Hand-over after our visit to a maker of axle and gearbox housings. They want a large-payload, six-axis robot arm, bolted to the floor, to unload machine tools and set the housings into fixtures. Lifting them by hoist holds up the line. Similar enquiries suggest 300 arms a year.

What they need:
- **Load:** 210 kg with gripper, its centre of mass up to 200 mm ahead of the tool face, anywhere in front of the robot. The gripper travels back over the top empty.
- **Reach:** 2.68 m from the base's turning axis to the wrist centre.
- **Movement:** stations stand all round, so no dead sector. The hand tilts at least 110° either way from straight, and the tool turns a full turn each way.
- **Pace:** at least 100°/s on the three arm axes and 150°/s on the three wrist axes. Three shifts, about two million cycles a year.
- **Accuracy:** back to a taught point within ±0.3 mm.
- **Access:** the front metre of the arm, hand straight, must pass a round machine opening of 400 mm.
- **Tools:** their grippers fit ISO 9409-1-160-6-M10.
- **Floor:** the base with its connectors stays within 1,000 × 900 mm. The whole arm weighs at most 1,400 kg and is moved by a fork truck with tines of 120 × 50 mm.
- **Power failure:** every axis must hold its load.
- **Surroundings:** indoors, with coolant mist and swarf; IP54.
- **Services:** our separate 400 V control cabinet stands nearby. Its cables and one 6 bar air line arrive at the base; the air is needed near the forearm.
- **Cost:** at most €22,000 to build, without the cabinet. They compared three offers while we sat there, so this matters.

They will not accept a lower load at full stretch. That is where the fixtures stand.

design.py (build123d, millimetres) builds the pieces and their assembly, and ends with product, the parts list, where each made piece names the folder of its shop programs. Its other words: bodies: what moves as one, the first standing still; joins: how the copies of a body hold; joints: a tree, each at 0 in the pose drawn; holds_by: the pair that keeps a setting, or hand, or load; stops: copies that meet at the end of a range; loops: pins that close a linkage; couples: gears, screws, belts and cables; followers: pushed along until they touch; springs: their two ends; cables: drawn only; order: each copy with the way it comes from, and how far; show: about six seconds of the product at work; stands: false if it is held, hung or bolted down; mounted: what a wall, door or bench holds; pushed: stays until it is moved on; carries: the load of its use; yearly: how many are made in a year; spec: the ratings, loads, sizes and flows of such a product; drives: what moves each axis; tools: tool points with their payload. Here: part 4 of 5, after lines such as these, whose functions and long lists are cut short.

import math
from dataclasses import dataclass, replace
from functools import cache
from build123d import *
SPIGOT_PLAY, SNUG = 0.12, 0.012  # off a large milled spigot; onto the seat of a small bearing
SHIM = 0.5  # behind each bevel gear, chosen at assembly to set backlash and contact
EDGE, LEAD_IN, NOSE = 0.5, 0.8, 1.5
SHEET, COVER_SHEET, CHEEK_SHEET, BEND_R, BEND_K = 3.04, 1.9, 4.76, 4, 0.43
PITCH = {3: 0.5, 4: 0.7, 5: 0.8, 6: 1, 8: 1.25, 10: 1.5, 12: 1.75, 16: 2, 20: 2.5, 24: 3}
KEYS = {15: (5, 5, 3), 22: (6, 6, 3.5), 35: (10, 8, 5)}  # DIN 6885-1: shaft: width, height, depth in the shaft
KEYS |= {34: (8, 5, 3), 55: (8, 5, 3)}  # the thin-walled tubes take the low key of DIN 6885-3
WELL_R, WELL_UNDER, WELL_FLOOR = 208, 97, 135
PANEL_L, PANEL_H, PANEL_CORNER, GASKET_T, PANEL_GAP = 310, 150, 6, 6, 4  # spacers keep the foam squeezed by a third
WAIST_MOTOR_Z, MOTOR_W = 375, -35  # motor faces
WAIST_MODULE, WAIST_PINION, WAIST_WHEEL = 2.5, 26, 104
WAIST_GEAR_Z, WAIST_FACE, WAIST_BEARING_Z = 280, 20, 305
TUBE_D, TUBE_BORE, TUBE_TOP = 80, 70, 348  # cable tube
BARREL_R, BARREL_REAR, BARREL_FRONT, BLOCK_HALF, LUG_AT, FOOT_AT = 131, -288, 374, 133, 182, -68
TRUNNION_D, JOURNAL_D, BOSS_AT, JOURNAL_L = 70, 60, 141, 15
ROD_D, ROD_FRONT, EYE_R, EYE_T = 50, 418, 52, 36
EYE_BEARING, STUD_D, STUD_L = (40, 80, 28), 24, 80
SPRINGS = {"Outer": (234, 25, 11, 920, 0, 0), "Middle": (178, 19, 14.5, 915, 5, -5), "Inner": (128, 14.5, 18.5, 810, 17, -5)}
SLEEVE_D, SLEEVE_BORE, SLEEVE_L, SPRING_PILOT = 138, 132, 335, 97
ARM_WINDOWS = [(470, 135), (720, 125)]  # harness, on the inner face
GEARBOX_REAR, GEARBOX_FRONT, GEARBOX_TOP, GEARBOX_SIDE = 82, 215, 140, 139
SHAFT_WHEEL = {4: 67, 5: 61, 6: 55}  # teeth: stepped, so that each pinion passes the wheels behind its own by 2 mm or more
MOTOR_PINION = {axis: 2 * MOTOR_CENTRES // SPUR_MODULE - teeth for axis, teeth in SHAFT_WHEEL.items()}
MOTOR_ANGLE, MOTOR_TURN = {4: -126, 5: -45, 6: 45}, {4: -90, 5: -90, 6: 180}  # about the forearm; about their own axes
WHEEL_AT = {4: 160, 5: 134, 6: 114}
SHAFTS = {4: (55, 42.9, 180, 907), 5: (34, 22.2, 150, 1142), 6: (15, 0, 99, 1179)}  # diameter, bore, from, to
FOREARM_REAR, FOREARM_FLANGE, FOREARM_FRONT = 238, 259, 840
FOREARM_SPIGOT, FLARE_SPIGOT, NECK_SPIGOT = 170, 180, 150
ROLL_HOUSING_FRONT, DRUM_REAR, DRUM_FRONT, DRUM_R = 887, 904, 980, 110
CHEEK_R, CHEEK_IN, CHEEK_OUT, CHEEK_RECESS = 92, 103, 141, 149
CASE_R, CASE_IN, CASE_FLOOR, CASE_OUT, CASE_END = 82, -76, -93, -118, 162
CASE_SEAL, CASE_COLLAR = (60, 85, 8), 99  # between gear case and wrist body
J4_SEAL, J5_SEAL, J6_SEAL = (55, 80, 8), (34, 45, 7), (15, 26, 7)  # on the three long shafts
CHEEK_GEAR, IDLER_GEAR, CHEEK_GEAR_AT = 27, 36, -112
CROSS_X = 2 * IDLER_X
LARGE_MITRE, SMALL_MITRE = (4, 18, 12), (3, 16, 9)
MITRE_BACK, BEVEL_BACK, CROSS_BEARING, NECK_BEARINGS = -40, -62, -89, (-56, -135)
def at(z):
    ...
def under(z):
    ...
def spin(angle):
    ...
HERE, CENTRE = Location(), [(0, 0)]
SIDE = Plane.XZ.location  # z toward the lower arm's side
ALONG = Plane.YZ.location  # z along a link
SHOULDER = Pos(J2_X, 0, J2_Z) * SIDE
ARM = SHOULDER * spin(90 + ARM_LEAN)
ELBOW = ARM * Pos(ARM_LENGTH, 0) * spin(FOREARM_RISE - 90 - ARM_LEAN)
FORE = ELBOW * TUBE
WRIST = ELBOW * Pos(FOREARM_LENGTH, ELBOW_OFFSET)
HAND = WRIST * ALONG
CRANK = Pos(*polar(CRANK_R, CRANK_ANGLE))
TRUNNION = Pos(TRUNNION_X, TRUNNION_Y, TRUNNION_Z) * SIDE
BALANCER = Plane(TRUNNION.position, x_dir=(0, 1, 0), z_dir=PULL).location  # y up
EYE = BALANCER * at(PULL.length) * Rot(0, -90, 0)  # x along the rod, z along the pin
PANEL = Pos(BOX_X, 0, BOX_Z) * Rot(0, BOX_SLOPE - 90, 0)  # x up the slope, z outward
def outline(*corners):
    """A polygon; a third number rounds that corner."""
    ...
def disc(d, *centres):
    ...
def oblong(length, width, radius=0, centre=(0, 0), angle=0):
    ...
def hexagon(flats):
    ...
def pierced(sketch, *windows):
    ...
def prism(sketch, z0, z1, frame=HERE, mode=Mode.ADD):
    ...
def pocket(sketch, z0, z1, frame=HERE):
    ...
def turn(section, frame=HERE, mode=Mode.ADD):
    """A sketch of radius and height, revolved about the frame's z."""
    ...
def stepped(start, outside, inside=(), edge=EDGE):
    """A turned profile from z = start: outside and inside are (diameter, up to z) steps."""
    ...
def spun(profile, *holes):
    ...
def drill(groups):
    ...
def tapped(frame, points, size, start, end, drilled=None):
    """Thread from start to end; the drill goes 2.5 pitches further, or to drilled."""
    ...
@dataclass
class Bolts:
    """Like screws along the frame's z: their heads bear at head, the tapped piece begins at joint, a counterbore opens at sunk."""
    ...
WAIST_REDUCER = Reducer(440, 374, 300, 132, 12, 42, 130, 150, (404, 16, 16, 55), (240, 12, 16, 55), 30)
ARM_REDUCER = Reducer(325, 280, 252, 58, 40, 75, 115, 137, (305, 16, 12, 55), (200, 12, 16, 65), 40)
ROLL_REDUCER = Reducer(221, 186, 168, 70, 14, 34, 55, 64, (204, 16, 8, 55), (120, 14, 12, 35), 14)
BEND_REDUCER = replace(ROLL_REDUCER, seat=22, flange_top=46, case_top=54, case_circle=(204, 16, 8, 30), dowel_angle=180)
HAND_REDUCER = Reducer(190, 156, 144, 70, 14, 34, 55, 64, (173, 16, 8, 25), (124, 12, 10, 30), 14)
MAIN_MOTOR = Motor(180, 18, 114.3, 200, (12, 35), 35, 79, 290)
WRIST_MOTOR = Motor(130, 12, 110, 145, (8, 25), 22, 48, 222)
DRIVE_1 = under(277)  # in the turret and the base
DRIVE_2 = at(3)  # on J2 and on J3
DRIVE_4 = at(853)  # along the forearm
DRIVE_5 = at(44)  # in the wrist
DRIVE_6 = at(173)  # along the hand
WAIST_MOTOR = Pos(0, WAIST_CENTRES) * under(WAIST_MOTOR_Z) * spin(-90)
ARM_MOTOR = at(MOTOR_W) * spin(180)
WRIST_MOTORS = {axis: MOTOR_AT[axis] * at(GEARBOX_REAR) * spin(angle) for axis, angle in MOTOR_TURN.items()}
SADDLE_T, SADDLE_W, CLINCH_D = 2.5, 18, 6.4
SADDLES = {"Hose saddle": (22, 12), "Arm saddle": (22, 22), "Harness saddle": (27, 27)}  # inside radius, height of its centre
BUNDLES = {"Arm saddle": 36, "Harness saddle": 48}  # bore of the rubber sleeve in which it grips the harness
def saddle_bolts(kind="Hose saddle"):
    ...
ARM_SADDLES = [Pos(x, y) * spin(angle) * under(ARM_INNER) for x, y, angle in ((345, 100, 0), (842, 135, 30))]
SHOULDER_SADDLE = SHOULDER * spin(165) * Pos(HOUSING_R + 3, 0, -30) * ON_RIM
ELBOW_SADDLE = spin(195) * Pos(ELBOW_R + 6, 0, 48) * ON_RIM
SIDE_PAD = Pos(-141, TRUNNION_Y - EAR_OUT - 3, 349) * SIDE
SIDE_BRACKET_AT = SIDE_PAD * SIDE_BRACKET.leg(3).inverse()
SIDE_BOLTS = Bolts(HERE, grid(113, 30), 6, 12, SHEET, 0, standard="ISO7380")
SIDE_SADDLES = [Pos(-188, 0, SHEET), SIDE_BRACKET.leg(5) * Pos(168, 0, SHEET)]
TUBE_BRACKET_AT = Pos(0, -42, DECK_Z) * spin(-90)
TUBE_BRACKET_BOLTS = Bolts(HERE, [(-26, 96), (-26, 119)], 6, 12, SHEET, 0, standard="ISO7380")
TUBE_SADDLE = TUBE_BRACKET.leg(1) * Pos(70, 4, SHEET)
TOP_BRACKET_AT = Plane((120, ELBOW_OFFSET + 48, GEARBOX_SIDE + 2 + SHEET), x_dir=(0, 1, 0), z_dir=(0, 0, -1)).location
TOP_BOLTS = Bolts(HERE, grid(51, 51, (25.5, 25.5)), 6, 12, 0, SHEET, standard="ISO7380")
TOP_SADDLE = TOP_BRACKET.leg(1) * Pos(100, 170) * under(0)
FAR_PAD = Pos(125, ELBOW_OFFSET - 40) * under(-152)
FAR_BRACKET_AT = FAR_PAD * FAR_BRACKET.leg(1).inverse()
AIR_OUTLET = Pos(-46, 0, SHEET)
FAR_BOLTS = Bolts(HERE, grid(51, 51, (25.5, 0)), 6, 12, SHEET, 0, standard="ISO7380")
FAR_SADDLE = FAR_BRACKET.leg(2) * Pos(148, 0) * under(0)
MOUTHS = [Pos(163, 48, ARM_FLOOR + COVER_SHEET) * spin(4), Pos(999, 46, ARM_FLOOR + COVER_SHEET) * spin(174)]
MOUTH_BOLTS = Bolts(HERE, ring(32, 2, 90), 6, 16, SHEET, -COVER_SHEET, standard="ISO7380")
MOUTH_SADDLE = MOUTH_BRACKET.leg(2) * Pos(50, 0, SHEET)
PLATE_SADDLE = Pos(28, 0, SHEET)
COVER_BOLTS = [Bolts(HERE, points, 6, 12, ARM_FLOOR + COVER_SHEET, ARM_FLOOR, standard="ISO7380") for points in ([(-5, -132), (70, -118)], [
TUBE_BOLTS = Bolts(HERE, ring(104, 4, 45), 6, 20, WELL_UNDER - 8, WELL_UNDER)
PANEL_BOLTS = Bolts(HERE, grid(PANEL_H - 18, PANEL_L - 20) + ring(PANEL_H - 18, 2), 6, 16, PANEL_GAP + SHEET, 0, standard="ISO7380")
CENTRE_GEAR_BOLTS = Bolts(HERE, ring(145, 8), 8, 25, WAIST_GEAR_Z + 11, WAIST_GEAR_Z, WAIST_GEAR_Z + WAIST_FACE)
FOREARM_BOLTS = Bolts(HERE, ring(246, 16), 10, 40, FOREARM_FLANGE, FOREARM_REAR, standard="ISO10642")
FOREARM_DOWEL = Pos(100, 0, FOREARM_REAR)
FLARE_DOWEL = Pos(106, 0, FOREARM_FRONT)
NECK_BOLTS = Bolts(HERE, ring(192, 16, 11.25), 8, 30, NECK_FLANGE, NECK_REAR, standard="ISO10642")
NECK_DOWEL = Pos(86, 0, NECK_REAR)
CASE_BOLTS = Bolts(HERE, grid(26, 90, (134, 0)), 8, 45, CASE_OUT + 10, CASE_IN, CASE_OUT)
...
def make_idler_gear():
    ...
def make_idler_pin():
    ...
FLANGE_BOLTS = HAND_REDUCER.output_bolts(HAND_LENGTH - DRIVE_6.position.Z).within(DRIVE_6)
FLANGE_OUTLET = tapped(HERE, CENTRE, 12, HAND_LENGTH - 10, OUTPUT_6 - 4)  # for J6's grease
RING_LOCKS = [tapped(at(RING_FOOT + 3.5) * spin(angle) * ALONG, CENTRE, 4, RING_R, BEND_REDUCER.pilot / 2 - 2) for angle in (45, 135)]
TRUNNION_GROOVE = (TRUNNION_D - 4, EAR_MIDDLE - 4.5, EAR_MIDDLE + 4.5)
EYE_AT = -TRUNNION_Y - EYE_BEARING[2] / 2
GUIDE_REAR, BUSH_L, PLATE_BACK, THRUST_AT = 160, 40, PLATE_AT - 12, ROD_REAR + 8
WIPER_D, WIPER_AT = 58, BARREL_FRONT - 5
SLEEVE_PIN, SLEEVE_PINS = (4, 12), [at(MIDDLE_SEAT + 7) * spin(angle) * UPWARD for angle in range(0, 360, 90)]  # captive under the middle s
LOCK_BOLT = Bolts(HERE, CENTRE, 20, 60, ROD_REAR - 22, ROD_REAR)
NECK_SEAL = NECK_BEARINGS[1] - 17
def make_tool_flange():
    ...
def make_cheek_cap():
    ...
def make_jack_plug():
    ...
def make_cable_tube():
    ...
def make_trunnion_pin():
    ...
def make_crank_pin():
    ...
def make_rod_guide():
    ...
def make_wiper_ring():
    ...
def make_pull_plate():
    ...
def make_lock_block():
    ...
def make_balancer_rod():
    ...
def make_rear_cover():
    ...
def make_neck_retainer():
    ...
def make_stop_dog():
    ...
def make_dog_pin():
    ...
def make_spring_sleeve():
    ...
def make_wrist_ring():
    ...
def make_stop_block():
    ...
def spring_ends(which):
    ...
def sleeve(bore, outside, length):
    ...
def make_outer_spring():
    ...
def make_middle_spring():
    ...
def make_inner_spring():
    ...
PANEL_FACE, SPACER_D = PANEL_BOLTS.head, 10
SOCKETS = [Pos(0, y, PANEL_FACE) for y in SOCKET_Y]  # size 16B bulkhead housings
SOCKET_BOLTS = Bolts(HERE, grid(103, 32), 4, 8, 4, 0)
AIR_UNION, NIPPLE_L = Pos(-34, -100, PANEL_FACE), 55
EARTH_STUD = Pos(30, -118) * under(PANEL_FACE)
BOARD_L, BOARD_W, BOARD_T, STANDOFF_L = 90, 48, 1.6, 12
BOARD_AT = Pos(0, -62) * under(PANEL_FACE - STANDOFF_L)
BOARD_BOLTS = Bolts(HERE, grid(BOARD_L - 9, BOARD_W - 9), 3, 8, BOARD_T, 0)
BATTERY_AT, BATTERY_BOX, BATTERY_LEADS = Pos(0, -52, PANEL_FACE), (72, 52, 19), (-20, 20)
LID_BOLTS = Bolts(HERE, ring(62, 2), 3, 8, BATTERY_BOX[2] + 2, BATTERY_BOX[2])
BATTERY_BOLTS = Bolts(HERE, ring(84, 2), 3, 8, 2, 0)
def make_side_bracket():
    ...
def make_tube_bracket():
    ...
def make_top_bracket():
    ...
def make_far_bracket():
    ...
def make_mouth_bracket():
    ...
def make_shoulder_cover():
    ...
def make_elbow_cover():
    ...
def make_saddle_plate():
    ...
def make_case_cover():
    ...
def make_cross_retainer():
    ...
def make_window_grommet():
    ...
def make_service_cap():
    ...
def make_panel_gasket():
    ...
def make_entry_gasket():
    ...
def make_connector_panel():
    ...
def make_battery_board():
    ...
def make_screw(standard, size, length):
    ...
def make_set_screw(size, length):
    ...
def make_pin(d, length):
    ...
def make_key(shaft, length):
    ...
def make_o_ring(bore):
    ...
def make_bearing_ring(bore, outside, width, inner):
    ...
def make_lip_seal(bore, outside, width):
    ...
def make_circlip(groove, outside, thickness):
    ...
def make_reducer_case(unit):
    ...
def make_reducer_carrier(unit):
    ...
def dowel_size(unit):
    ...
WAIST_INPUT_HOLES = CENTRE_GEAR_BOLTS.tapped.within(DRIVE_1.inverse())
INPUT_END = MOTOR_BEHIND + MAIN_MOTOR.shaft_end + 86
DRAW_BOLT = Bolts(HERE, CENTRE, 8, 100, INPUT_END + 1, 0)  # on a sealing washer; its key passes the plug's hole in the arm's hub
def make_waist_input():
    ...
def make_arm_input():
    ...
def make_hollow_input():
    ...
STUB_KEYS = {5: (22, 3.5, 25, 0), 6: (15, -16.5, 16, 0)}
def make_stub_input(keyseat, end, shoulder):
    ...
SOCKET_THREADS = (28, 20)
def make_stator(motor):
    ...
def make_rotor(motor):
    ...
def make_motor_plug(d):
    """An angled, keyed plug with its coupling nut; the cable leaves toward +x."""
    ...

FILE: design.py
def make_saddle(kind):
    r, rise = SADDLES[kind]
    length = 2 * r + 38
    with BuildSketch() as strap:
        add(oblong(2 * (r + SADDLE_T + rise), 2 * (r + SADDLE_T), r + SADDLE_T, angle=90))
        Rectangle(length, 2 * SADDLE_T)
        add(oblong(2 * (r + rise), 2 * r, r, angle=90), mode=Mode.SUBTRACT)
        add(oblong(200, 100, centre=(0, -50)), mode=Mode.SUBTRACT)
    with BuildPart() as part:
        prism(strap.sketch, -SADDLE_W / 2, SADDLE_W / 2, ALONG)
        prism(oblong(length, SADDLE_W, 7, angle=90), 0, 60, mode=Mode.INTERSECT)
        drill([saddle_bolts(kind).clear])
    return part.part


def make_buffer():
    with BuildPart() as part:
        prism(oblong(36, 40, 3, (6, -0.5)), 0, BUFFER_BOLTS.sunk)
        drill([BUFFER_BOLTS.clear])
    return part.part


def make_waist_buffer():
    with BuildPart() as part:
        prism(oblong(*WAIST_BUFFER[:2], 4), 0, BUFFER_FOOT)
        prism(oblong(WAIST_BUFFER[0] - 1, WAIST_BUFFER[1] - 1, 4), BUFFER_FOOT, WAIST_BUFFER[2] - BUFFER_FACE)
        prism(oblong(*WAIST_BUFFER[:2], 4), WAIST_BUFFER[2] - BUFFER_FACE, WAIST_BUFFER[2])
        drill([POST_BOLTS.clear])
    return part.part


def make_cable_entry():
    ways = [(LEADS[axis][kind][0], ENTRY_WAYS[kind][axis - 1]) for axis in LEADS for kind in (0, 1)] + [(AIR_HOSE[0], ENTRY_AIR), (EARTH_LEAD[0], ENTRY_EARTH)]
    with BuildPart() as part:
        prism(pierced(oblong(*ENTRY_SIZE, (0, ENTRY_Y)), *[disc(d + 0.2, centre) for d, centre in ways]), 0, ENTRY_T)
        drill([ENTRY_BOLTS.clear])
    return part.part


def make_panel_socket():
    with BuildPart() as part:
        prism(oblong(113, 43, 4), 0, SOCKET_BOLTS.head)
        prism(oblong(92, 40, 4), 0, 28)
        prism(oblong(84, 34, 2), -18, 0)
        pocket(oblong(84, 33, 2), 14, 28)
        drill([SOCKET_BOLTS.clear])
    return part.part


def make_air_union():
    with BuildPart() as part:
        turn(outline(*stepped(-22, [(8, -19), (7.5, -12), (12, 0), (13, NIPPLE_L - 12), (15, NIPPLE_L)], [(5.5, NIPPLE_L)])))
        prism(pierced(hexagon(19), disc(12)), 0, 8)
    return part.part


def make_nut(size, flats, height):
    with BuildPart() as part:
        prism(pierced(hexagon(flats), disc(size)), 0, height)
    return part.part


PILLAR_HOLES = [tapped(end, CENTRE, ENTRY_BOLTS.size, 0, 12) for end in (HERE, under(PILLAR_L))]


def make_entry_pillar():
    with BuildPart() as part:
        prism(hexagon(8), 0, PILLAR_L)
        drill(PILLAR_HOLES)
    return part.part


def make_battery_pack():
    (length, width, height), (cell_d, cell_l) = BATTERY_BOX, (14.5, 50.5)  # IEC R6
    with BuildPart() as part:
        prism(oblong(length + 22, 20, 4), 0, BATTERY_BOLTS.head)
        prism(oblong(length, width, 3), 0, height)
        pocket(oblong(cell_l + 2, width - 6), height / 2, height)
        prism(disc(cell_d, *[(k * (cell_d + 0.5), height / 2) for k in (-1, 0, 1)]), -cell_l / 2, cell_l / 2, ALONG)
        prism(pierced(disc(7.6, BATTERY_LEADS), disc(5, BATTERY_LEADS)), -SHEET - 1, 0)  # takes its leads through the panel
        drill([BATTERY_BOLTS.clear, LID_BOLTS.tapped])
    return part.part


def make_battery_lid():
    with BuildPart() as part:
        prism(oblong(*BATTERY_BOX[:2], 3), LID_BOLTS.joint, LID_BOLTS.head)
        drill([LID_BOLTS.clear])
    return part.part


# ================================================================ list of pieces
ORANGE, BLACK = "#e8692a paint", "black paint"
IRON, MILD, GEAR_STEEL, TOUGH, C45, ALUMINIUM = "ductile iron", "mild steel S235", "case-hardening steel 16MnCr5", "alloy steel 42CrMo4", "steel C45", "aluminium 6061-T6"
PIECES, MAKERS, PLACES, BODIES, JOINS = {}, {}, {}, {"base": []}, []


def made(name, material, finish, *maker):
    PIECES[name], MAKERS[name] = {"folder": name.lower().replace(" ", "_"), "material": material, "finish": finish}, maker


def bought(name, sold_as, *maker, **more):
    PIECES[name], MAKERS[name] = {"bought": sold_as, **more}, maker
    return name


made("Base", IRON, ORANGE, make_base)
made("Turret", IRON, ORANGE, make_turret)
made("Lower arm", IRON, ORANGE, make_lower_arm)
made("Elbow", IRON, ORANGE, make_elbow)
made("Forearm", IRON, ORANGE, make_forearm)
made("Roll housing", IRON, ORANGE, make_roll_housing)
made("Roll drum", IRON, ORANGE, make_roll_drum)
made("Wrist body", IRON, ORANGE, make_wrist_body)
made("Wrist fork", IRON, ORANGE, make_wrist_fork)
made("Gear case", IRON, ORANGE, make_gear_case)
made("Balancer barrel", IRON, ORANGE, make_balancer_barrel)
made("Rod eye", IRON, ORANGE, make_rod_eye)
made("Centre gear", GEAR_STEEL, "steel", make_centre_gear)
made("Waist pinion", GEAR_STEEL, "steel", make_waist_pinion)
made("End washer", C45, "blackened steel", make_end_washer)
made("J4 pinion", GEAR_STEEL, "steel", make_j4_pinion)
made("J4 wheel", GEAR_STEEL, "steel", make_j4_wheel)
made("J4 shaft", TOUGH, "steel", make_j4_shaft)
made("J5 pinion", GEAR_STEEL, "steel", make_j5_pinion)
made("J5 wheel", GEAR_STEEL, "steel", make_j5_wheel)
made("J5 shaft", TOUGH, "steel", make_j5_shaft)
made("J6 pinion", GEAR_STEEL, "steel", make_j6_pinion)
made("J6 wheel", GEAR_STEEL, "steel", make_j6_wheel)
made("J6 shaft", TOUGH, "steel", make_j6_shaft)
made("Mitre gear", GEAR_STEEL, "steel", make_mitre_gear)
made("Bevel wheel", GEAR_STEEL, "steel", make_bevel_wheel)
made("Bevel pinion", GEAR_STEEL, "steel", make_bevel_pinion)
made("Neck spacer", C45, "steel", make_neck_spacer)
made("Cross shaft", TOUGH, "steel", make_cross_shaft)
made("Cross gear", GEAR_STEEL, "steel", make_cross_gear)
made("Idler gear", GEAR_STEEL, "steel", make_idler_gear)
made("Idler pin", TOUGH, "steel", make_idler_pin)
made("Tool flange", TOUGH, "blackened steel", make_tool_flange)
made("Cheek cap", ALUMINIUM, ORANGE, make_cheek_cap)
made("Jack plug", ALUMINIUM, ORANGE, make_jack_plug)
made("Cable tube", C45, ORANGE, make_cable_tube)
made("Trunnion pin", TOUGH, ORANGE, make_trunnion_pin)
made("Crank pin", TOUGH, "steel", make_crank_pin)
made("Rod guide", "cast iron", ORANGE, make_rod_guide)
made("Wiper ring", C45, ORANGE, make_wiper_ring)
made("Pull plate", C45, "blackened steel", make_pull_plate)
made("Lock block", TOUGH, "blackened steel", make_lock_block)
made("Balancer rod", TOUGH, ORANGE, make_balancer_rod)  # bright chrome where it runs in its bushes
made("Rear cover", C45, ORANGE, make_rear_cover)
made("Outer spring", "spring steel", "blackened steel", make_outer_spring)
made("Middle spring", "spring steel", "blackened steel", make_middle_spring)
made("Inner spring", "spring steel", "blackened steel", make_inner_spring)
made("Side bracket", MILD, ORANGE, make_side_bracket)
made("Tube bracket", MILD, ORANGE, make_tube_bracket)
made("Top bracket", MILD, ORANGE, make_top_bracket)
made("Far bracket", MILD, ORANGE, make_far_bracket)
made("Mouth bracket", MILD, ORANGE, make_mouth_bracket)
made("Saddle plate", MILD, ORANGE, make_saddle_plate)
made("Shoulder cover", MILD, ORANGE, make_shoulder_cover)
made("Elbow cover", MILD, ORANGE, make_elbow_cover)
made("Case cover", MILD, ORANGE, make_case_cover)
made("Neck retainer", C45, "blackened steel", make_neck_retainer)
made("Stop dog", C45, ORANGE, make_stop_dog)
made("Stop block", C45, ORANGE, make_stop_block)
made("Cross retainer", MILD, "blackened steel", make_cross_retainer)
made("Window grommet", "rubber NBR", "black rubber", make_window_grommet)
made("Service cap", MILD, ORANGE, make_service_cap)
made("Panel gasket", "foam", "black rubber", make_panel_gasket)
made("Connector panel", MILD, ORANGE, make_connector_panel)
made("Battery board", "FR4", "green plastic", make_battery_board)
made("Dog pin", TOUGH, "blackened steel", make_dog_pin)
made("Spring sleeve", "acetal (POM)", "white plastic", make_spring_sleeve)
made("Entry gasket", "foam", "black rubber", make_entry_gasket)
made("Wrist ring", ALUMINIUM, ORANGE, make_wrist_ring)

RATIO = {1: 35.61, 2: 205.75, 3: 205.75, 4: 81, 5: 81, 6: 81}  # of the reducers alone
REDUCERS = {1: "Waist reducer", 2: "Arm reducer", 3: "Arm reducer", 4: "J4 reducer", 5: "J5 reducer", 6: "J6 reducer"}


def reducer(axis, unit, rating, grams, finish, *input_gear, **more):
    name, sold_as = REDUCERS[axis], f"cycloidal reducer with main bearings, {rating}, {RATIO[axis]}:1"
    bought(f"{name} case", sold_as, make_reducer_case, unit, grams=grams[0], material="steel", finish=finish)
    bought(f"{name} carrier", sold_as, make_reducer_carrier, unit, grams=grams[1], material="steel", finish="steel", threads=unit.output_bolts().tapped.threads)
    bought(f"{name} input", sold_as, *input_gear, grams=grams[2], material="steel", finish="steel", **more)


def thread(male, d, pitch, frame, z0, z1):
    return {"male": male, "d": d, "pitch": pitch, "from": (frame * at(z0)).position, "to": (frame * at(z1)).position}


def servo(name, motor, rating, brake, grams):
    sold_as = f"AC servo motor {rating}, with 24 V brake of {brake} N m and absolute encoder"
    sockets = [thread(True, d, 1, socket, 0, 10) for socket, d in zip(motor.sockets, SOCKET_THREADS)]
    bought(f"{name} stator", sold_as, make_stator, motor, grams=grams[0], material="steel", finish=BLACK, threads=sockets)
    bought(f"{name} rotor", sold_as, make_rotor, motor, grams=grams[1], material="steel", finish="steel", threads=motor.end_hole.threads)


reducer(1, WAIST_REDUCER, "hollow RV-320C type 3136 N m, 20580 N m of tilt", (33000, 42500, 4000), "steel", make_waist_input, threads=WAIST_INPUT_HOLES.threads)
reducer(2, ARM_REDUCER, "RV-500N type 4900 N m", (15500, 41500, 2400), "steel", make_arm_input)
reducer(4, ROLL_REDUCER, "221 frame with hollow input shaft, 1100 N m", (4900, 8400, 650), ORANGE, make_hollow_input)
reducer(5, BEND_REDUCER, "RV-125N type 1225 N m", (5000, 8900, 1200), ORANGE, make_stub_input, STUB_KEYS[5], -11, 18)
reducer(6, HAND_REDUCER, "RV-80N type 784 N m", (3000, 5500, 1200), ORANGE, make_stub_input, STUB_KEYS[6], -26, -7)
servo("Main motor", MAIN_MOTOR, "180 frame 400 V 5.5 kW 35 N m, 4000 rpm at most", 72, (22000, 8000))
servo("Wrist motor", WRIST_MOTOR, "130 frame 400 V 3 kW 11.5 N m, 5000 rpm at most", 20, (8500, 2800))
for label, across in zip(("Power plug", "Encoder plug"), SOCKET_THREADS):
    bought(label, f"angled keyed servo {label.lower()}, M{across}x1 nut", make_motor_plug, across, grams=3 * across, material="zinc", finish=BLACK, threads=[thread(False, across, 1, HERE, 0, 10)])
bought("Lubricant plug", "ISO4026 M12x10", make_set_screw, 12, 10, finish=ORANGE)
bought("Flange plug", "ISO4026 M12x10", make_set_screw, 12, 10, finish="blackened steel")
bought("Drain plug", "hexagon socket screw plug M20 x 12, with magnet", make_set_screw, 20, 12, material="steel", finish=ORANGE, threads=[thread(True, 20, PITCH[20], HERE, 0, -12)])
bought("Pinion washer", "large washer ISO 7094, 9 x 28 x 3", sleeve, 9, 28, 3, material="steel", finish="zinc steel")
bought("Rod stud", f"stud bolt DIN 976 M{STUD_D}x{STUD_L}, class 10.9, rolled thread", spun, stepped(-STUD_L, [(STUD_D, 0)]), material="steel", finish="blackened steel", threads=[thread(True, STUD_D, PITCH[STUD_D], HERE, 0, -STUD_L)])
bought("Rod bush", "wrapped bronze bush 50 x 55 x 40, chamfered", spun, stepped(0, [(ROD_D + 5, BUSH_L)], [(ROD_D, BUSH_L)], LEAD_IN), material="bronze", finish="bronze")
bought("Trunnion bush", "solid bronze bush with graphite plugs, 60 x 68 x 15", sleeve, JOURNAL_D, JOURNAL_D + 8, JOURNAL_L, material="bronze", finish="bronze")
bought("Thrust bearing", "needle thrust bearing AXK 5070 with two washers", sleeve, ROD_D + 0.1, 70, 5, material="steel", finish="steel")
for shaft_d, clip in {15: (14.3, 20, 1), 40: (37.5, 49, 1.75), 50: (47, 58, 2)}.items():
    bought(f"Circlip {shaft_d}", f"circlip DIN 471, {shaft_d} mm shaft", make_circlip, *clip, material="spring steel", finish="blackened steel", flexible=True)
for label, (radius, _) in SADDLES.items():
    bought(label, f"two-hole saddle clamp {2 * radius} mm", make_saddle, label, material="steel", finish=ORANGE)
for label, across in BUNDLES.items():
    bought(f"{label} sleeve", f"slit rubber cable sleeve {across} x {2 * SADDLES[label][0] + 1} x {SADDLE_W}", sleeve, across, 2 * SADDLES[label][0] + 1, SADDLE_W, material="rubber NBR", finish="black rubber")
for shaft_d, outside_d in ((15, 21), (22, 30), (50, 62)):
    bought(f"Shim {shaft_d}", f"shim ring DIN 988, {shaft_d} x {outside_d} x {SHIM}", sleeve, shaft_d + 0.1, outside_d, SHIM, material="steel", finish="steel")
bought("Waist buffer", "polyurethane stop buffer 56 x 44 x 52, 95 Shore A, bonded between steel plates", make_waist_buffer, grams=270, material="TPU", finish="#e8692a plastic")
bought("Cable entry", "split cable entry frame IP54, with 14 strain-relief inserts", make_cable_entry, material="PA6", finish="black plastic")
bought("Rear buffer", "polyurethane stop buffer 36 x 22 with M8 stud", spun, stepped(-10, [(8, 0), BACK_BUFFER]), material="TPU", finish="#e8692a plastic", threads=[thread(True, 8, PITCH[8], HERE, 0, -10)])
bought("Clinch nut", "CLINCH M5", spun, [(2.5, -0.9), (CLINCH_D / 2, -0.9), (CLINCH_D / 2, 0), (4.35, 0), (4.35, 2), (2.5, 2)], finish=ORANGE)
bought("Tube grommet", f"push-in cable bushing for a {TUBE_BORE} mm bore", spun, stepped(-14, [(TUBE_BORE + 0.08, 0), (78, 2)], [(65, 2)]), material="PA6", finish="#e8692a plastic")
bought("Rod wiper", "rod wiper 50 x 58 x 5 NBR", sleeve, ROD_D - 0.6, WIPER_D, BARREL_FRONT - WIPER_AT, material="rubber NBR", finish="black rubber")
bought("Sealing washer", "bonded sealing washer 8.7 x 14 x 1", sleeve, 8.7, 14, 1, material="steel", finish="zinc steel")
bought("Panel spacer", f"spacer sleeve 6.4 x {SPACER_D} x {PANEL_GAP}", sleeve, 6.4, SPACER_D, PANEL_GAP, material="steel", finish="zinc steel")
bought("Earth stud", "STUD M6x16", make_pin, 6, 16)
bought("Earth nut", "ISO4032 M6", make_nut, 6, 10, 5.2)
bought("Earth washer", "serrated lock washer DIN 6798, 6.4 x 11 x 0.7", sleeve, 6.4, 11, EARTH_BOLT.head, material="steel", finish="zinc steel")
bought("Stop buffer", "polyurethane stop buffer 36 x 40 x 25", make_buffer, material="TPU", finish="#e8692a plastic")
bought("Power socket", "bulkhead connector size 16B, modular inserts for 18 motor and 12 brake cores, 500 V, up to 40 A", make_panel_socket, grams=320, material="aluminium", finish="grey paint")
bought("Signal socket", "bulkhead connector size 16B, 72 poles 10 A", make_panel_socket, grams=290, material="aluminium", finish="grey paint")
bought("Air union", "bulkhead hose nipple M12", make_air_union, material="brass", finish=ORANGE, threads=[thread(True, 12, PITCH[12], HERE, 0, -12)])
bought("Union nut", "ISO4035 M12", make_nut, 12, 18, 6)
bought("Battery pack", "encoder battery pack 3.6 V, three AA primary cells in a gasketed panel holder", make_battery_pack, grams=85, material="ABS", finish="black plastic", threads=LID_BOLTS.tapped.threads)
bought("Battery lid", "gasketed lid of the panel holder", make_battery_lid, material="ABS", finish="black plastic")
bought("Entry pillar", f"hexagon spacer, 8 across flats, {PILLAR_L} long, tapped M5 at both ends", make_entry_pillar, material="steel", finish="zinc steel", threads=[t for holes in PILLAR_HOLES for t in holes.threads])
BEARINGS = {"6006": (30, 55, 13), "6010": (50, 80, 16), "6015": (75, 115, 20), "6202": (15, 35, 11), "6302": (15, 42, 13), "61820": (100, 125, 13), "61905": (25, 42, 9), "61912": (60, 85, 13), "61802": STEADY, "61807": PINION_BEARING, "2208": EYE_BEARING}


# ================================================================ where each copy sits, in the order of assembly
def up(place):
    return Plane(place).z_dir


def fit(name, body, place, *pressed):
    """Notes one copy, and the copies that it is a press fit with."""
    PLACES.setdefault(name, []).append(place)
    copy = f"{name}-{len(PLACES[name])}"
    BODIES.setdefault(body, []).append(copy)
    JOINS.extend([copy, other, "press"] for other in pressed if other)
    return copy


def step(copies, way, travel):
    return {"put": copies, "from": way, "travel": travel}


def put(name, body, place, way=1, travel=150, press=None):
    return step([fit(name, body, place, press)], up(place) * way, travel)


def group(name, way, travel, *steps):
    return [{"group": name, "steps": list(steps)}, step([f"@{name}"], way, travel)]


def screws(bolts, body, frame=HERE, travel=200, painted=False):
    """Cap screws are of class 12.9, the others of 10.9; all go in with medium thread-locker."""
    size = f"M{bolts.size}x{bolts.length}"
    kind = {"ISO4762": "Cap screw", "ISO7380": "Button screw", "ISO10642": "Flat screw"}[bolts.standard]
    kind = f"Painted {kind.lower()}" if painted else kind
    finish = ORANGE if painted or bolts.standard != "ISO4762" else "blackened steel"
    name = bought(f"{kind} {size}", f"{bolts.standard} {size}", make_screw, bolts.standard, bolts.size, bolts.length, finish=finish)
    places = bolts.within(frame).places
    return step([fit(name, body, place) for place in places], up(places[0]), travel)

def flange_screws(bolts, body, frame):
    """They come in over the tube from above and from below, and then along it."""
    halves = {side: replace(bolts, points=[p for p in bolts.points if (p[0] > 1) == (side > 0)]) for side in (1, -1)}
    return [{"put": screws(half, body, frame)["put"], "path": [up(frame) * (bolts.length + 15), Plane(frame).x_dir * side * 150]} for side, half in halves.items()]


def plugs(holes, body, frame=HERE, sunk=0):
    return [put("Lubricant plug", body, frame * hole.mouths[0] * at(-sunk)) for hole in holes]


def set_screws(holes, length, tip, body, frame=HERE):
    """Their tips bear at that radius."""
    size = f"M{holes.tap}x{length}"
    name = bought(f"Set screw {size}", f"ISO4026 {size}", make_set_screw, holes.tap, length, finish="blackened steel")
    return [put(name, body, frame * place * at(tip + length - holes.start)) for place in holes.mouths]


def dowel(d, body, place, way=1):
    return put(bought(f"Dowel {d}x{3 * d}", f"ISO2338 {d}x{3 * d}", make_pin, d, 3 * d), body, place * at(-1.5 * d), way)


def o_ring(bore, body, place, way=1):
    return put(bought(f"O-ring {bore}x2", f"ORING {bore}x2", make_o_ring, bore), body, place, way)


def lip_seal(sizes, body, place, housing, way=-1):
    label = "x".join(map(str, sizes))
    return put(bought(f"Lip seal {label}", f"radial shaft seal DIN 3760 {label} FKM", make_lip_seal, *sizes, material="rubber FKM", finish="black rubber"), body, place, way, press=housing)


def key(seat, body, frame):
    shaft, z, length, angle = seat
    label = f"{KEYS[shaft][0]}x{KEYS[shaft][1]}x{length}"
    return put(bought(f"Key {label}", f"parallel key DIN 6885 {label}", make_key, shaft, length, material="steel", finish="steel"), body, frame * key_frame(shaft, z, angle), 1, 100)


def bearing(number, place, inner, outer, way=1, travel=150, bonded=None):
    """inner and outer: the ring's body, and the copy that it is pressed to, if any. bonded: where retaining compound keeps the outer ring."""
    sealed = {"2208": "sealed spherical roller bearing BS2-2208-2RS", "61912": "sealed ball bearing 61912-2RS C3", "61802": "sealed ball bearing 61802-2RS C3"}
    sold_as = sealed.get(number, f"ball bearing {number} C3")
    rings = [fit(bought(f"Bearing {number} {side}", sold_as, make_bearing_ring, *BEARINGS[number], side == "inner", material="steel", finish="steel"), body, place, *seat) for side, (body, *seat) in (("inner", inner), ("outer", outer))]
    if bonded:
        JOINS.append([rings[1], bonded, "glue"])
    return step(rings, up(place) * way, travel)


def carrier_place(axis, place):
    """The carriers of J2 and J3 stand as the lower arm does."""
    return ARM * HUBS[axis - 2] if axis in (2, 3) else place


def reducer_parts(axis, place, case, carrier, rotor, turned_by=0):
    name = REDUCERS[axis]
    return step([fit(f"{name} case", case, place), fit(f"{name} carrier", carrier, carrier_place(axis, place)), fit(f"{name} input", rotor, place * spin(turned_by))], up(place), 250)


def output_face(unit, body, place):
    return [o_ring(unit.face_ring, body, place * at(unit.output - 0.8)), dowel(dowel_size(unit), body, place * unit.dowel)]


def reducer_steps(axis, unit, place, case, carrier, rotor, turned_by=0):
    return [o_ring(unit.pilot, case, place * at(unit.seat - 0.8)), reducer_parts(axis, place, case, carrier, rotor, turned_by), screws(unit.case_bolts, case, place, painted=axis > 3), *output_face(unit, carrier, carrier_place(axis, place))]


MOTORS = {  # body, place, and how its plugs are turned
    1: ("turret", WAIST_MOTOR, 0),
    2: ("turret", SHOULDER * ARM_MOTOR, 0),
    3: ("elbow", ELBOW * ARM_MOTOR, 165),
    4: ("elbow", FORE * WRIST_MOTORS[4], 180),
    5: ("elbow", FORE * WRIST_MOTORS[5], 215),
    6: ("elbow", FORE * WRIST_MOTORS[6], -50),
}


def motor_steps(axis, turned_by=0, pinion=()):
    """pinion: its name, its washer's, where that lies and how thick it is, and the end screw's length."""
    (body, place, plug_turn), rotor = MOTORS[axis], f"rotor {axis}"
    name, motor = ("Main motor", MAIN_MOTOR) if axis < 4 else ("Wrist motor", WRIST_MOTOR)
    shaft = place * spin(turned_by)
    steps = [step([fit(f"{name} stator", body, place), fit(f"{name} rotor", rotor, shaft)], up(place), 100), o_ring(math.ceil(motor.spigot) + 4, body, place * at(-0.8))]
    if pinion:
        gear, washer, z, t, length = pinion
        steps += [put(gear, rotor, shaft), put(washer, rotor, shaft * at(z)), screws(Bolts(HERE, CENTRE, 8, length, z + t, 0), rotor, shaft)]
    if axis == 4:
        steps.append(bearing("61807", place * at(PINION_BEARING_AT - GEARBOX_REAR), (rotor, "J4 pinion-1"), (body,)))
    steps += [put(plug, body, place * socket * spin(plug_turn)) for plug, socket in zip(("Power plug", "Encoder plug"), motor.sockets)]
    return [*group(f"J{axis} motor", -up(place), 400, *steps), screws(motor.bolts, body, place, 350)]


def in_saddle(place, kind="Arm saddle"):
    return place * at(SADDLES[kind][1])


def saddle_steps(body, place, kind="Hose saddle"):
    steps = [put(kind, body, place), screws(saddle_bolts(kind), body, place, painted=True)]
    if kind in BUNDLES:
        liner = fit(f"{kind} sleeve", body, in_saddle(place, kind) * ALONG * at(-SADDLE_W / 2))
        JOINS.append([liner, *steps[0]["put"], "clamp"])
        steps.insert(0, step([liner], up(place), 150))
    return steps


def bracket_steps(name, body, place, saddles, way, travel=200, kind="Hose saddle"):
    steps = [put(name, body, place)]
    for saddle in saddles:
        nuts = [fit("Clinch nut", body, place * saddle * Pos(p) * under(-SHEET), f"{name}-1") for p in saddle_bolts(kind).points]
        steps += [step(nuts, -up(place * saddle), 100), *saddle_steps(body, place * saddle, kind)]
    return group(f"saddled {name.lower()}", way, travel, *steps)


def earth_steps(body, place):
    return [put("Earth washer", body, place), screws(EARTH_BOLT, body, place)]


def waist_steps():
    unit = WAIST_REDUCER
    drive = group(
        "waist drive", up(DRIVE_1), 300,
        reducer_parts(1, DRIVE_1, "turret", "base", "centre gear"),
        put("Centre gear", "centre gear", HERE),
        screws(CENTRE_GEAR_BOLTS, "centre gear"),
        bearing("61820", at(WAIST_BEARING_Z), ("centre gear", "Centre gear-1"), ("turret",)),
    )
    turret = [put("Turret", "turret", HERE), lip_seal((TUBE_D, 110, 10), "turret", under(WAIST_SEAL_Z), "Turret-1", 1), o_ring(unit.pilot, "turret", DRIVE_1 * at(unit.seat - 0.8)), *drive, screws(unit.case_bolts, "turret", DRIVE_1), *output_face(unit, "base", DRIVE_1)]
    turret += [put("Stop dog", "stop dog", DOG_AT, -1, 100), put("Dog pin", "turret", DOG_WAY, 1, 400, "Turret-1")]
    return [
        put("Base", "base", HERE),
        *[s for place in POST_BUFFERS for s in (put("Waist buffer", "base", place, 1, 60), screws(POST_BOLTS, "base", place, 100))],
        *earth_steps("base", BASE_EARTH),
        *group("turret", (0, 0, 1), 400, *turret),
        screws(unit.output_bolts(), "base", DRIVE_1),
        o_ring(TUBE_D, "base", at(WELL_UNDER + 0.8), -1),
        put("Cable tube", "base", HERE, -1, 400),
        screws(TUBE_BOLTS, "base"),
        *[put("Tube grommet", "base", end, 1, 600, "Cable tube-1") for end in (under(TUBE_BOLTS.head), at(TUBE_TOP))],
        *plugs(BASE_PLUGS, "base"),
        put("Drain plug", "base", DRAIN_HOLE.mouths[0]),
        *plugs(TURRET_PLUGS, "turret"),
        *motor_steps(1, 90 - mesh(WAIST_WHEEL, 0, WAIST_PINION, 90), ("Waist pinion", "End washer", MAIN_MOTOR.shaft_end + 2, 4, 25)),
        *bracket_steps("Tube bracket", "turret", TUBE_BRACKET_AT, [TUBE_SADDLE], (0, 0, 1), 600, "Harness saddle"),
        screws(TUBE_BRACKET_BOLTS, "turret", TUBE_BRACKET_AT, 600),
        *bracket_steps("Side bracket", "turret", SIDE_BRACKET_AT, SIDE_SADDLES, up(SIDE)),
        screws(SIDE_BOLTS, "turret", SIDE_PAD),
        *saddle_steps("turret", SHOULDER_SADDLE, "Arm saddle"),
        put("Rear buffer", "turret", BACK_BUFFER_AT),
    ]


def main_joint_steps(axis, frame, housing, case, carrier):
    return [
        lip_seal((55, 80, 8), case, frame * at(MOTOR_W + 10), housing),
        *reducer_steps(axis, ARM_REDUCER, frame * DRIVE_2, case, carrier, f"rotor {axis}", 180),
        *motor_steps(axis),
        put("Sealing washer", f"rotor {axis}", frame * DRIVE_2 * at(INPUT_END)),
        screws(DRAW_BOLT, f"rotor {axis}", frame * DRIVE_2),
    ]


def balancer_steps():
    b, sides = BALANCER, (HERE, under(0))
    guide = [put("Rod guide", "barrel", b), *[put("Rod bush", "barrel", b * at(z), way, press="Rod guide-1") for z, way in ((GUIDE_REAR, -1), (WIPER_AT - BUSH_L, 1))]]
    rod = [put("Balancer rod", "rod", b), put("Pull plate", "rod", b, -1), put("Thrust bearing", "rod", b * at(THRUST_AT), -1), put("Lock block", "rod", b, -1), screws(LOCK_BOLT, "rod", b)]
    pin = bought("Sleeve pin", "ISO2338 {}x{}".format(*SLEEVE_PIN), make_pin, *SLEEVE_PIN)
    rod += [put("Spring sleeve", "rod", b, 1, 700), *[put(pin, "rod", b * place * at(SLEEVE_D / 2 - EDGE - SLEEVE_PIN[1]), press="Pull plate-1") for place in SLEEVE_PINS]]
    barrel = [
        put("Balancer barrel", "barrel", b),
        *[put("Trunnion bush", "barrel", TRUNNION * side * at(BOSS_AT - JOURNAL_L), press="Balancer barrel-1") for side in sides],
        *group("rod guide", up(b), 300, *guide),
        screws(GUIDE_BOLTS, "barrel", b),
        *[put(f"{which} spring", "barrel", b * at(spring_ends(which)[0]), -1, 700) for which in SPRINGS],
        *group("balancer rod", -up(b), 750, *rod),
        put("Rod wiper", "barrel", b * at(WIPER_AT)),  # on a fitting sleeve that covers the rod's flats
        put("Wiper ring", "barrel", b),
        screws(WIPER_BOLTS, "barrel", b),
        put("Rod stud", "rod", b * at(ROD_FRONT + STUD_L / 2)),
        put("Rod eye", "rod", EYE) | {"from": up(b)},
        bearing("2208", EYE * at(-EYE_BEARING[2] / 2), ("lower arm",), ("rod", "Rod eye-1")),
        put("Rear cover", "barrel", b, -1),
        screws(REAR_BOLTS, "barrel", b),
        put("Service cap", "barrel", b, -1),
        screws(SERVICE_BOLTS, "barrel", b),
    ]
    pins = [*[put("Trunnion pin", "turret", TRUNNION * side) for side in sides], *set_screws(TRUNNION_LOCKS, 20, TRUNNION_GROOVE[0] / 2, "turret")]
    return [*group("balancer", Vector(-1, 0, 3).normalized(), 600, *barrel), *pins]


def lower_arm_steps():
    body = "lower arm"
    arm = [put("Lower arm", body, ARM), put("Crank pin", body, ARM * CRANK, -1, press="Lower arm-1"), put("Jack plug", body, ARM * Pos(*JACK_LUG), press="Lower arm-1")]
    grommets = [fit("Window grommet", body, ARM * Pos(centre)) for centre in ARM_WINDOWS]
    JOINS.extend([grommet, "Lower arm-1", "glue"] for grommet in grommets)
    arm += [step(grommets, -up(ARM), 100), *earth_steps(body, ARM * ARM_EARTH)]
    arm += [screws(CRANK_BOLT, body, ARM * CRANK, painted=True), *[s for place in ARM_SADDLES for s in saddle_steps(body, ARM * place, "Arm saddle")]]
    arm += [put("Stop block", body, ARM * STOP_BLOCK_AT), screws(STOP_BOLTS, body, ARM * STOP_BLOCK_AT)]
    arm += [put("Stop buffer", body, ARM * ARM_BUFFER_AT), screws(BUFFER_BOLTS, body, ARM * ARM_BUFFER_AT, painted=True)]
    return [*group("lower arm", up(ARM), 400, *arm), screws(ARM_OUTPUT_BOLTS, body, ARM * HUBS[0]), *plugs(ARM_PLUGS, body, ARM), put("Circlip 40", body, ARM * CRANK * at(EYE_AT), -1, 100)]


def elbow_steps():
    housing = [put("Elbow", "elbow", ELBOW), *plugs(ELBOW_PLUGS, "elbow", ELBOW), *saddle_steps("elbow", ELBOW * ELBOW_SADDLE, "Arm saddle"), *main_joint_steps(3, ELBOW, "Elbow-1", "elbow", "lower arm")]
    return [*group("elbow", -up(ARM), 400, *housing), screws(ARM_OUTPUT_BOLTS, "lower arm", ARM * HUBS[1])]


def tube_seals(axis):
    """In both ends of a hollow shaft, each with its lip toward the gear room: the gap to the shaft inside stays dry."""
    return [lip_seal(TUBE_SEALS[axis], f"shaft {axis}", FORE * seat.mouth * at(-seat.depth), f"J{axis} shaft-1", 1) for seat in SEAL_SEATS[axis]]


def roll_steps():
    rear_key, front_key = LONG_SHAFTS[4].keyseats
    shaft = [
        put("J4 shaft", "shaft 4", FORE),
        *tube_seals(4),
        key(rear_key, "shaft 4", FORE),
        put("J4 wheel", "shaft 4", FORE, -1, press="J4 shaft-1"),
        bearing("6015", FORE * at(FOREARM_BEARING - 20), ("shaft 4", "J4 wheel-1"), ("elbow",), 1, 750),
    ]
    housing = [put("Roll housing", "elbow", FORE), lip_seal(J4_SEAL, "elbow", FORE * at(ROLL_NOSE), "Roll housing-1"), dowel(6, "elbow", FORE * FLARE_DOWEL, -1), *plugs(ROLL_PLUGS, "elbow", FORE)]
    return [
        put("Forearm", "elbow", FORE),
        lip_seal(J4_SEAL, "elbow", FORE * under(FOREARM_BEARING + 12), "Forearm-1", 1),
        *group("J4 shaft", -up(FORE), 750, *shaft),
        *group("roll housing", up(FORE), 200, *housing),
        {"put": key(front_key, "shaft 4", FORE)["put"], "path": [Plane(FORE).x_dir * 10, up(FORE) * 150]},
        *reducer_steps(4, ROLL_REDUCER, FORE * DRIVE_4, "elbow", "wrist", "shaft 4"),
        *group("roll drum", up(FORE), 150, put("Roll drum", "wrist", FORE), lip_seal(J5_SEAL, "wrist", FORE * under(DRUM_SEAL), "Roll drum-1", 1)),
        screws(ROLL_REDUCER.output_bolts(), "wrist", FORE * DRIVE_4),
        dowel(6, "wrist", HAND * NECK_DOWEL),
        o_ring(NECK_SPIGOT, "wrist", FORE * at(DRUM_FRONT - 0.8)),
    ]


def wheel_steps():
    """With the wrist on, the inner shafts stand out of the forearm's rear, where their keys and wheels are fitted in view."""
    def keyed(axis, *bearings):
        lifted = {"put": key(LONG_SHAFTS[axis].keyseats[0], f"shaft {axis}", FORE)["put"], "path": [Plane(FORE).x_dir * 6, up(FORE) * -150]}
        return [lifted, *group(f"J{axis} wheel", -up(FORE), 150, put(f"J{axis} wheel", f"wheel {axis}", FORE), *bearings)]

    hub_5, hub_6 = ("wheel 5", "J5 wheel-1"), ("wheel 6", "J6 wheel-1")
    return [
        *keyed(5, bearing("6010", FORE * at(WHEEL_AT[4]), hub_5, ("shaft 4",))),
        *keyed(6, bearing("61905", FORE * at(SHAFTS[6][2]), hub_6, ("elbow",), -1), bearing("6006", FORE * at(WHEEL_AT[5]), hub_6, ("wheel 5",))),
    ]


def forearm_steps():
    """Forearm and wrist are built on a bench and go into the elbow as one unit; the motors follow, while the wheels still turn freely."""
    steps = [
        dowel(10, "elbow", FORE * FOREARM_DOWEL),
        o_ring(FOREARM_SPIGOT, "elbow", FORE * at(FOREARM_REAR - 0.8)),
        *group("forearm", up(FORE), 250, *roll_steps(), *wrist_steps(), *wheel_steps()),
        *flange_screws(FOREARM_BOLTS, "elbow", FORE),
    ]
    for axis, length in ((4, 80), (5, 45), (6, 25)):
        turned_by = mesh(SHAFT_WHEEL[axis], 0, MOTOR_PINION[axis], MOTOR_ANGLE[axis]) - MOTOR_TURN[axis]
        steps += motor_steps(axis, turned_by, (f"J{axis} pinion", "Pinion washer", max(z for _, z in PINIONS[axis].profile), 3, length))
    return steps


def mitre_shim(body, place):
    return put("Shim 15", body, place * at(MITRE_BACK))


def retainer_steps(body, frame):
    return [put("Cross retainer", body, frame, -1), screws(CROSS_BOLTS, body, frame)]


def cross_shaft_steps(body, frame, number, housing_body, housing):
    shaft = f"Cross shaft-{number}"
    return [
        put("Cross shaft", body, frame),
        bearing("6202", frame * at(MITRE_BACK - 11), (body, shaft), (housing_body,), bonded=housing),
        bearing("6202", frame * at(CROSS_BEARING), (body, shaft), (housing_body,), -1, bonded=housing),
        mitre_shim(body, frame),
        *[key(seat, body, frame) for seat in CROSS_SHAFT.keyseats],
    ]


CROSS_TURN = 180 / SMALL_MITRE[1]
IDLER_TURN = mesh(CHEEK_GEAR, CROSS_TURN, IDLER_GEAR, 0)
LAST_TURN = mesh(IDLER_GEAR, IDLER_TURN, CHEEK_GEAR, 0)


def wrist_steps():
    cross = WRIST * spin(CROSS_TURN)
    inner = [
        put("J6 shaft", "shaft 6", FORE),
        bearing("6302", HAND * at(MITRE_BACK - 13), ("shaft 6", "J6 shaft-1"), ("shaft 5",), bonded="Bevel pinion-1"),
        mitre_shim("shaft 6", HAND),
        key(LONG_SHAFTS[6].keyseats[1], "shaft 6", FORE),
        put("Mitre gear", "shaft 6", HAND, press="J6 shaft-1"),
    ]
    tube = [
        put("J5 shaft", "shaft 5", FORE),
        *[bearing("61802", FORE * end * under(STEADY_DEPTH), ("shaft 6",), ("shaft 5", "J5 shaft-1"), 1, STEADY_DEPTH + 50) for end in shaft_ends(5)],
        *tube_seals(5),
        key(LONG_SHAFTS[5].keyseats[1], "shaft 5", FORE),
    ]
    retainer = [put("Neck retainer", "wrist", HAND), lip_seal(J5_SEAL, "wrist", HAND * at(NECK_SEAL), "Neck retainer-1", 1)]  # bedded on flange sealant
    shafts = [
        put("Bevel pinion", "shaft 5", HAND, press="J5 shaft-1"),
        put("Shim 50", "shaft 5", HAND * at(NECK_BEARINGS[0]), -1),
        bearing("6010", HAND * at(NECK_BEARINGS[0] - 16), ("shaft 5", "Bevel pinion-1"), ("wrist",), -1),
        put("Neck spacer", "shaft 5", HAND, -1),
        bearing("6010", HAND * at(NECK_BEARINGS[1]), ("shaft 5", "Bevel pinion-1"), ("wrist",), -1),
        put("Circlip 50", "shaft 5", HAND * at(NECK_BEARINGS[1]), -1),
        *group("J5 shaft", -up(FORE), 150, *tube),
        *group("J6 shaft", up(FORE), 1150, *inner),
    ]
    body = [
        put("Wrist body", "wrist", WRIST),
        *group("cross shaft", -up(WRIST), 150, *cross_shaft_steps("cross shaft", cross, 1, "wrist", "Wrist body-1")),
        *retainer_steps("wrist", WRIST),
        put("Mitre gear", "cross shaft", cross, press="Cross shaft-1"),
        *group("wrist shafts", -up(HAND), 250, *shafts),
        *group("neck retainer", -up(HAND), 1000, *retainer),
        screws(RETAINER_BOLTS, "wrist", HAND),
        *plugs(WRIST_PLUGS, "wrist", WRIST, PLUG_SUNK),
    ]
    seal, unit, *rest = reducer_steps(5, BEND_REDUCER, WRIST * DRIVE_5, "wrist", "fork", "input 5")
    lifted = {"put": key(STUB_KEYS[5], "input 5", WRIST * DRIVE_5)["put"], "path": [Plane(WRIST * DRIVE_5).x_dir * 6, up(WRIST) * -100]}
    gear = [put("Shim 22", "input 5", WRIST * under(-BEVEL_BACK)), lifted, put("Bevel wheel", "input 5", WRIST * under(0), press="J5 reducer input-1")]
    cover = [put("Wrist ring", "wrist", WRIST), *[s for holes in RING_LOCKS for s in set_screws(holes, 16, BEND_REDUCER.pilot / 2, "wrist", WRIST)]]
    body += [seal, *group("J5 drive", up(WRIST), 200, unit, *gear), *rest, *cover, *hand_steps(cross)]
    return [*group("wrist", up(HAND), 950, *body), *flange_screws(NECK_BOLTS, "wrist", HAND)]


def hand_steps(cross):
    last, idler = WRIST * CROSS * spin(LAST_TURN), WRIST * IDLER * spin(IDLER_TURN)
    case = [
        put("Gear case", "fork", WRIST),
        *plugs(CASE_PLUGS, "fork", WRIST, PLUG_SUNK),
        bearing("61912", WRIST * at(CROSS_BEARING), ("wrist",), ("fork", "Gear case-1")),
        lip_seal(CASE_SEAL, "fork", WRIST * under(CASE_LIP), "Gear case-1"),
        *group("hand shaft", -up(WRIST), 150, *cross_shaft_steps("hand shaft", last, 2, "fork", "Gear case-1")),
        *retainer_steps("fork", WRIST * CROSS),
        put("Mitre gear", "hand shaft", last, press="Cross shaft-2"),
        put("Cross gear", "hand shaft", last, -1),
        put("Circlip 15", "hand shaft", last * at(CHEEK_GEAR_AT), -1),
        put("Idler pin", "fork", idler, -1, press="Gear case-1"),
        *group("idler", -up(WRIST), 150, put("Idler gear", "idler", idler), bearing("6202", idler * at(IDLER_BEARING), ("fork",), ("idler", "Idler gear-1"))),
        put("Circlip 15", "fork", idler * at(IDLER_BEARING), -1),
    ]
    seal, unit, *rest = reducer_steps(6, HAND_REDUCER, HAND * DRIVE_6, "fork", "flange", "input 6", LAST_TURN - CROSS_TURN)
    stub, mitre = HAND * DRIVE_6 * spin(LAST_TURN - CROSS_TURN), HAND * under(CROSS_X) * spin(CROSS_TURN - LAST_TURN)
    gear = [mitre_shim("input 6", mitre), key(STUB_KEYS[6], "input 6", stub), put("Mitre gear", "input 6", mitre, press="J6 reducer input-1")]
    return [
        {"put": [fit("Wrist fork", "fork", WRIST)], "path": [up(WRIST) * 15, up(HAND) * 40 + up(WRIST) * 8, up(WRIST) * 250]},
        *plugs(FORK_PLUGS, "fork", WRIST),
        o_ring(CASE_SPIGOT, "fork", WRIST * CROSS * at(CASE_IN + 0.8), -1),
        *group("gear case", -up(WRIST), 200, *case),
        screws(CASE_BOLTS, "fork", WRIST),
        screws(BEND_REDUCER.output_bolts(), "fork", WRIST * DRIVE_5),  # only now, when the gear case's bearing has centred the fork within its pilot's play
        put("Drain plug", "fork", WRIST * CHEEK_OUTLET.mouths[0]),
        put("Cheek cap", "fork", WRIST),
        *set_screws(CAP_LOCK, 16, (CHEEK_RECESS - SPIGOT_PLAY) / 2, "fork", WRIST),
        put("Cross gear", "cross gear", cross, -1),
        put("Circlip 15", "cross shaft", cross * at(CHEEK_GEAR_AT), -1),
        put("Case cover", "fork", WRIST, -1),
        screws(CHEEK_BOLTS, "fork", WRIST),
        seal,
        *group("J6 drive", up(HAND), 200, unit, *gear),
        *rest,
        put("Tool flange", "flange", HAND),
        screws(FLANGE_BOLTS, "flange", HAND),
        put("Flange plug", "flange", HAND * FLANGE_OUTLET.mouths[0]),
    ]


OUTLET = ELBOW * FAR_BRACKET_AT * AIR_OUTLET

def dressing_steps():
    steps = []
    for (cover, bracket, saddle), bolts, place in zip([("Shoulder cover", "Mouth bracket", MOUTH_SADDLE), ("Elbow cover", "Saddle plate", PLATE_SADDLE)], COVER_BOLTS, MOUTHS):
        steps += [put(cover, "lower arm", ARM), screws(bolts, "lower arm", ARM)]
        steps += [*bracket_steps(bracket, "lower arm", ARM * place, [saddle], up(ARM)), screws(MOUTH_BOLTS, "lower arm", ARM * place)]
    panel = [
        put("Connector panel", "base", PANEL),
        step([fit(bought("Standoff", f"STANDOFF M3x{STANDOFF_L}", sleeve, 3, 4.2, STANDOFF_L), "base", PANEL * BOARD_AT * Pos(*p, -STANDOFF_L), "Connector panel-1") for p in BOARD_BOLTS.points], up(PANEL), 50),
        put("Battery board", "base", PANEL * BOARD_AT),
        screws(BOARD_BOLTS, "base", PANEL * BOARD_AT),
        put("Battery pack", "base", PANEL * BATTERY_AT),
        screws(BATTERY_BOLTS, "base", PANEL * BATTERY_AT),
        put("Battery lid", "base", PANEL * BATTERY_AT),
        screws(LID_BOLTS, "base", PANEL * BATTERY_AT),
        *[s for name, socket in zip(("Signal socket", "Power socket"), SOCKETS) for s in (put(name, "base", PANEL * socket), screws(SOCKET_BOLTS, "base", PANEL * socket))],
        put("Air union", "base", PANEL * AIR_UNION),
        put("Union nut", "base", PANEL * AIR_UNION * under(-SHEET)),
        put("Earth stud", "base", PANEL * EARTH_STUD, -1, press="Connector panel-1"),
        put("Earth washer", "base", PANEL * EARTH_STUD * at(SHEET)),
        put("Earth nut", "base", PANEL * EARTH_STUD * at(SHEET + EARTH_BOLT.head)),
        step([fit("Entry pillar", "base", PANEL * Pos(p) * under(PANEL_GAP)) for p in PILLAR_BOLTS.points], -up(PANEL), 50),
        screws(PILLAR_BOLTS, "base", PANEL, painted=True),
        put("Cable entry", "base", PANEL * ENTRY_AT, -1),
        screws(ENTRY_BOLTS, "base", PANEL * ENTRY_AT),
        put("Entry gasket", "base", PANEL * ENTRY_AT, -1),
    ]
    JOINS.append(["Entry gasket-1", "Cable entry-1", "glue"])
    return [
        *steps,
        put("Stop buffer", "elbow", ELBOW * BUFFER_AT),
        screws(BUFFER_BOLTS, "elbow", ELBOW * BUFFER_AT, painted=True),
        *bracket_steps("Top bracket", "elbow", ELBOW * TOP_BRACKET_AT, [TOP_SADDLE], up(ELBOW)),
        screws(TOP_BOLTS, "elbow", ELBOW * TOP_BRACKET_AT),
        *bracket_steps("Far bracket", "elbow", ELBOW * FAR_BRACKET_AT, [FAR_SADDLE], -up(ELBOW)),
        screws(FAR_BOLTS, "elbow", ELBOW * FAR_PAD),
        {"put": [fit("Air union", "elbow", OUTLET)], "path": [up(OUTLET) * 25, up(ELBOW) * -300]},
        {"put": [fit("Union nut", "elbow", OUTLET * under(-SHEET))], "path": [up(OUTLET) * -25, up(ELBOW) * -300]},
        put("Panel gasket", "base", PANEL),
        step([fit("Panel spacer", "base", PANEL * Pos(p)) for p in PANEL_BOLTS.points], up(PANEL), 150),
        *group("connector panel", up(PANEL), 150, *panel),
        screws(PANEL_BOLTS, "base", PANEL),
    ]


ORDER = [*waist_steps(), *main_joint_steps(2, SHOULDER, "Turret-1", "turret", "lower arm"), *balancer_steps(), *lower_arm_steps(), *elbow_steps(), *forearm_steps(), *dressing_steps()]


def copies(name):
    maker, *sizes = MAKERS[name]
    piece = maker(*sizes)
    return [place * piece for place in PLACES[name]]


# ================================================================ harness
def stop(body, place):
    """A point of a cable, which runs along the place's z."""
    return [body, place.position, up(place)]


def bundle(*stops):
    """The harness's section at each (body, frame, point, heading, twist), carried on from the cable tube."""
    across, heading, sections = Vector(0, 1, 0), Vector(0, 0, 1), []
    for body, frame, point, toward, *twist in stops:
        onward = up(frame * Plane(point, z_dir=toward).location)
        across, heading = across - (heading + onward) * (across.dot(onward) / (1 + heading.dot(onward))), onward
        across = across.rotate(Axis((0, 0, 0), heading), sum(twist))
        sections.append((body, Plane((frame * Pos(point)).position, x_dir=across, z_dir=heading).location))
    return sections


def branch(start, frame, points, end):
    """The stops of a single cable after start, through points, to end."""
    places = [start[1], *[(frame * Pos(p)).position for p in points], end[1]]
    return [[end[0], b, ((b - a).normalized() + (c - b).normalized()).normalized()] for a, b, c in zip(places, places[1:], places[2:])] + [end]
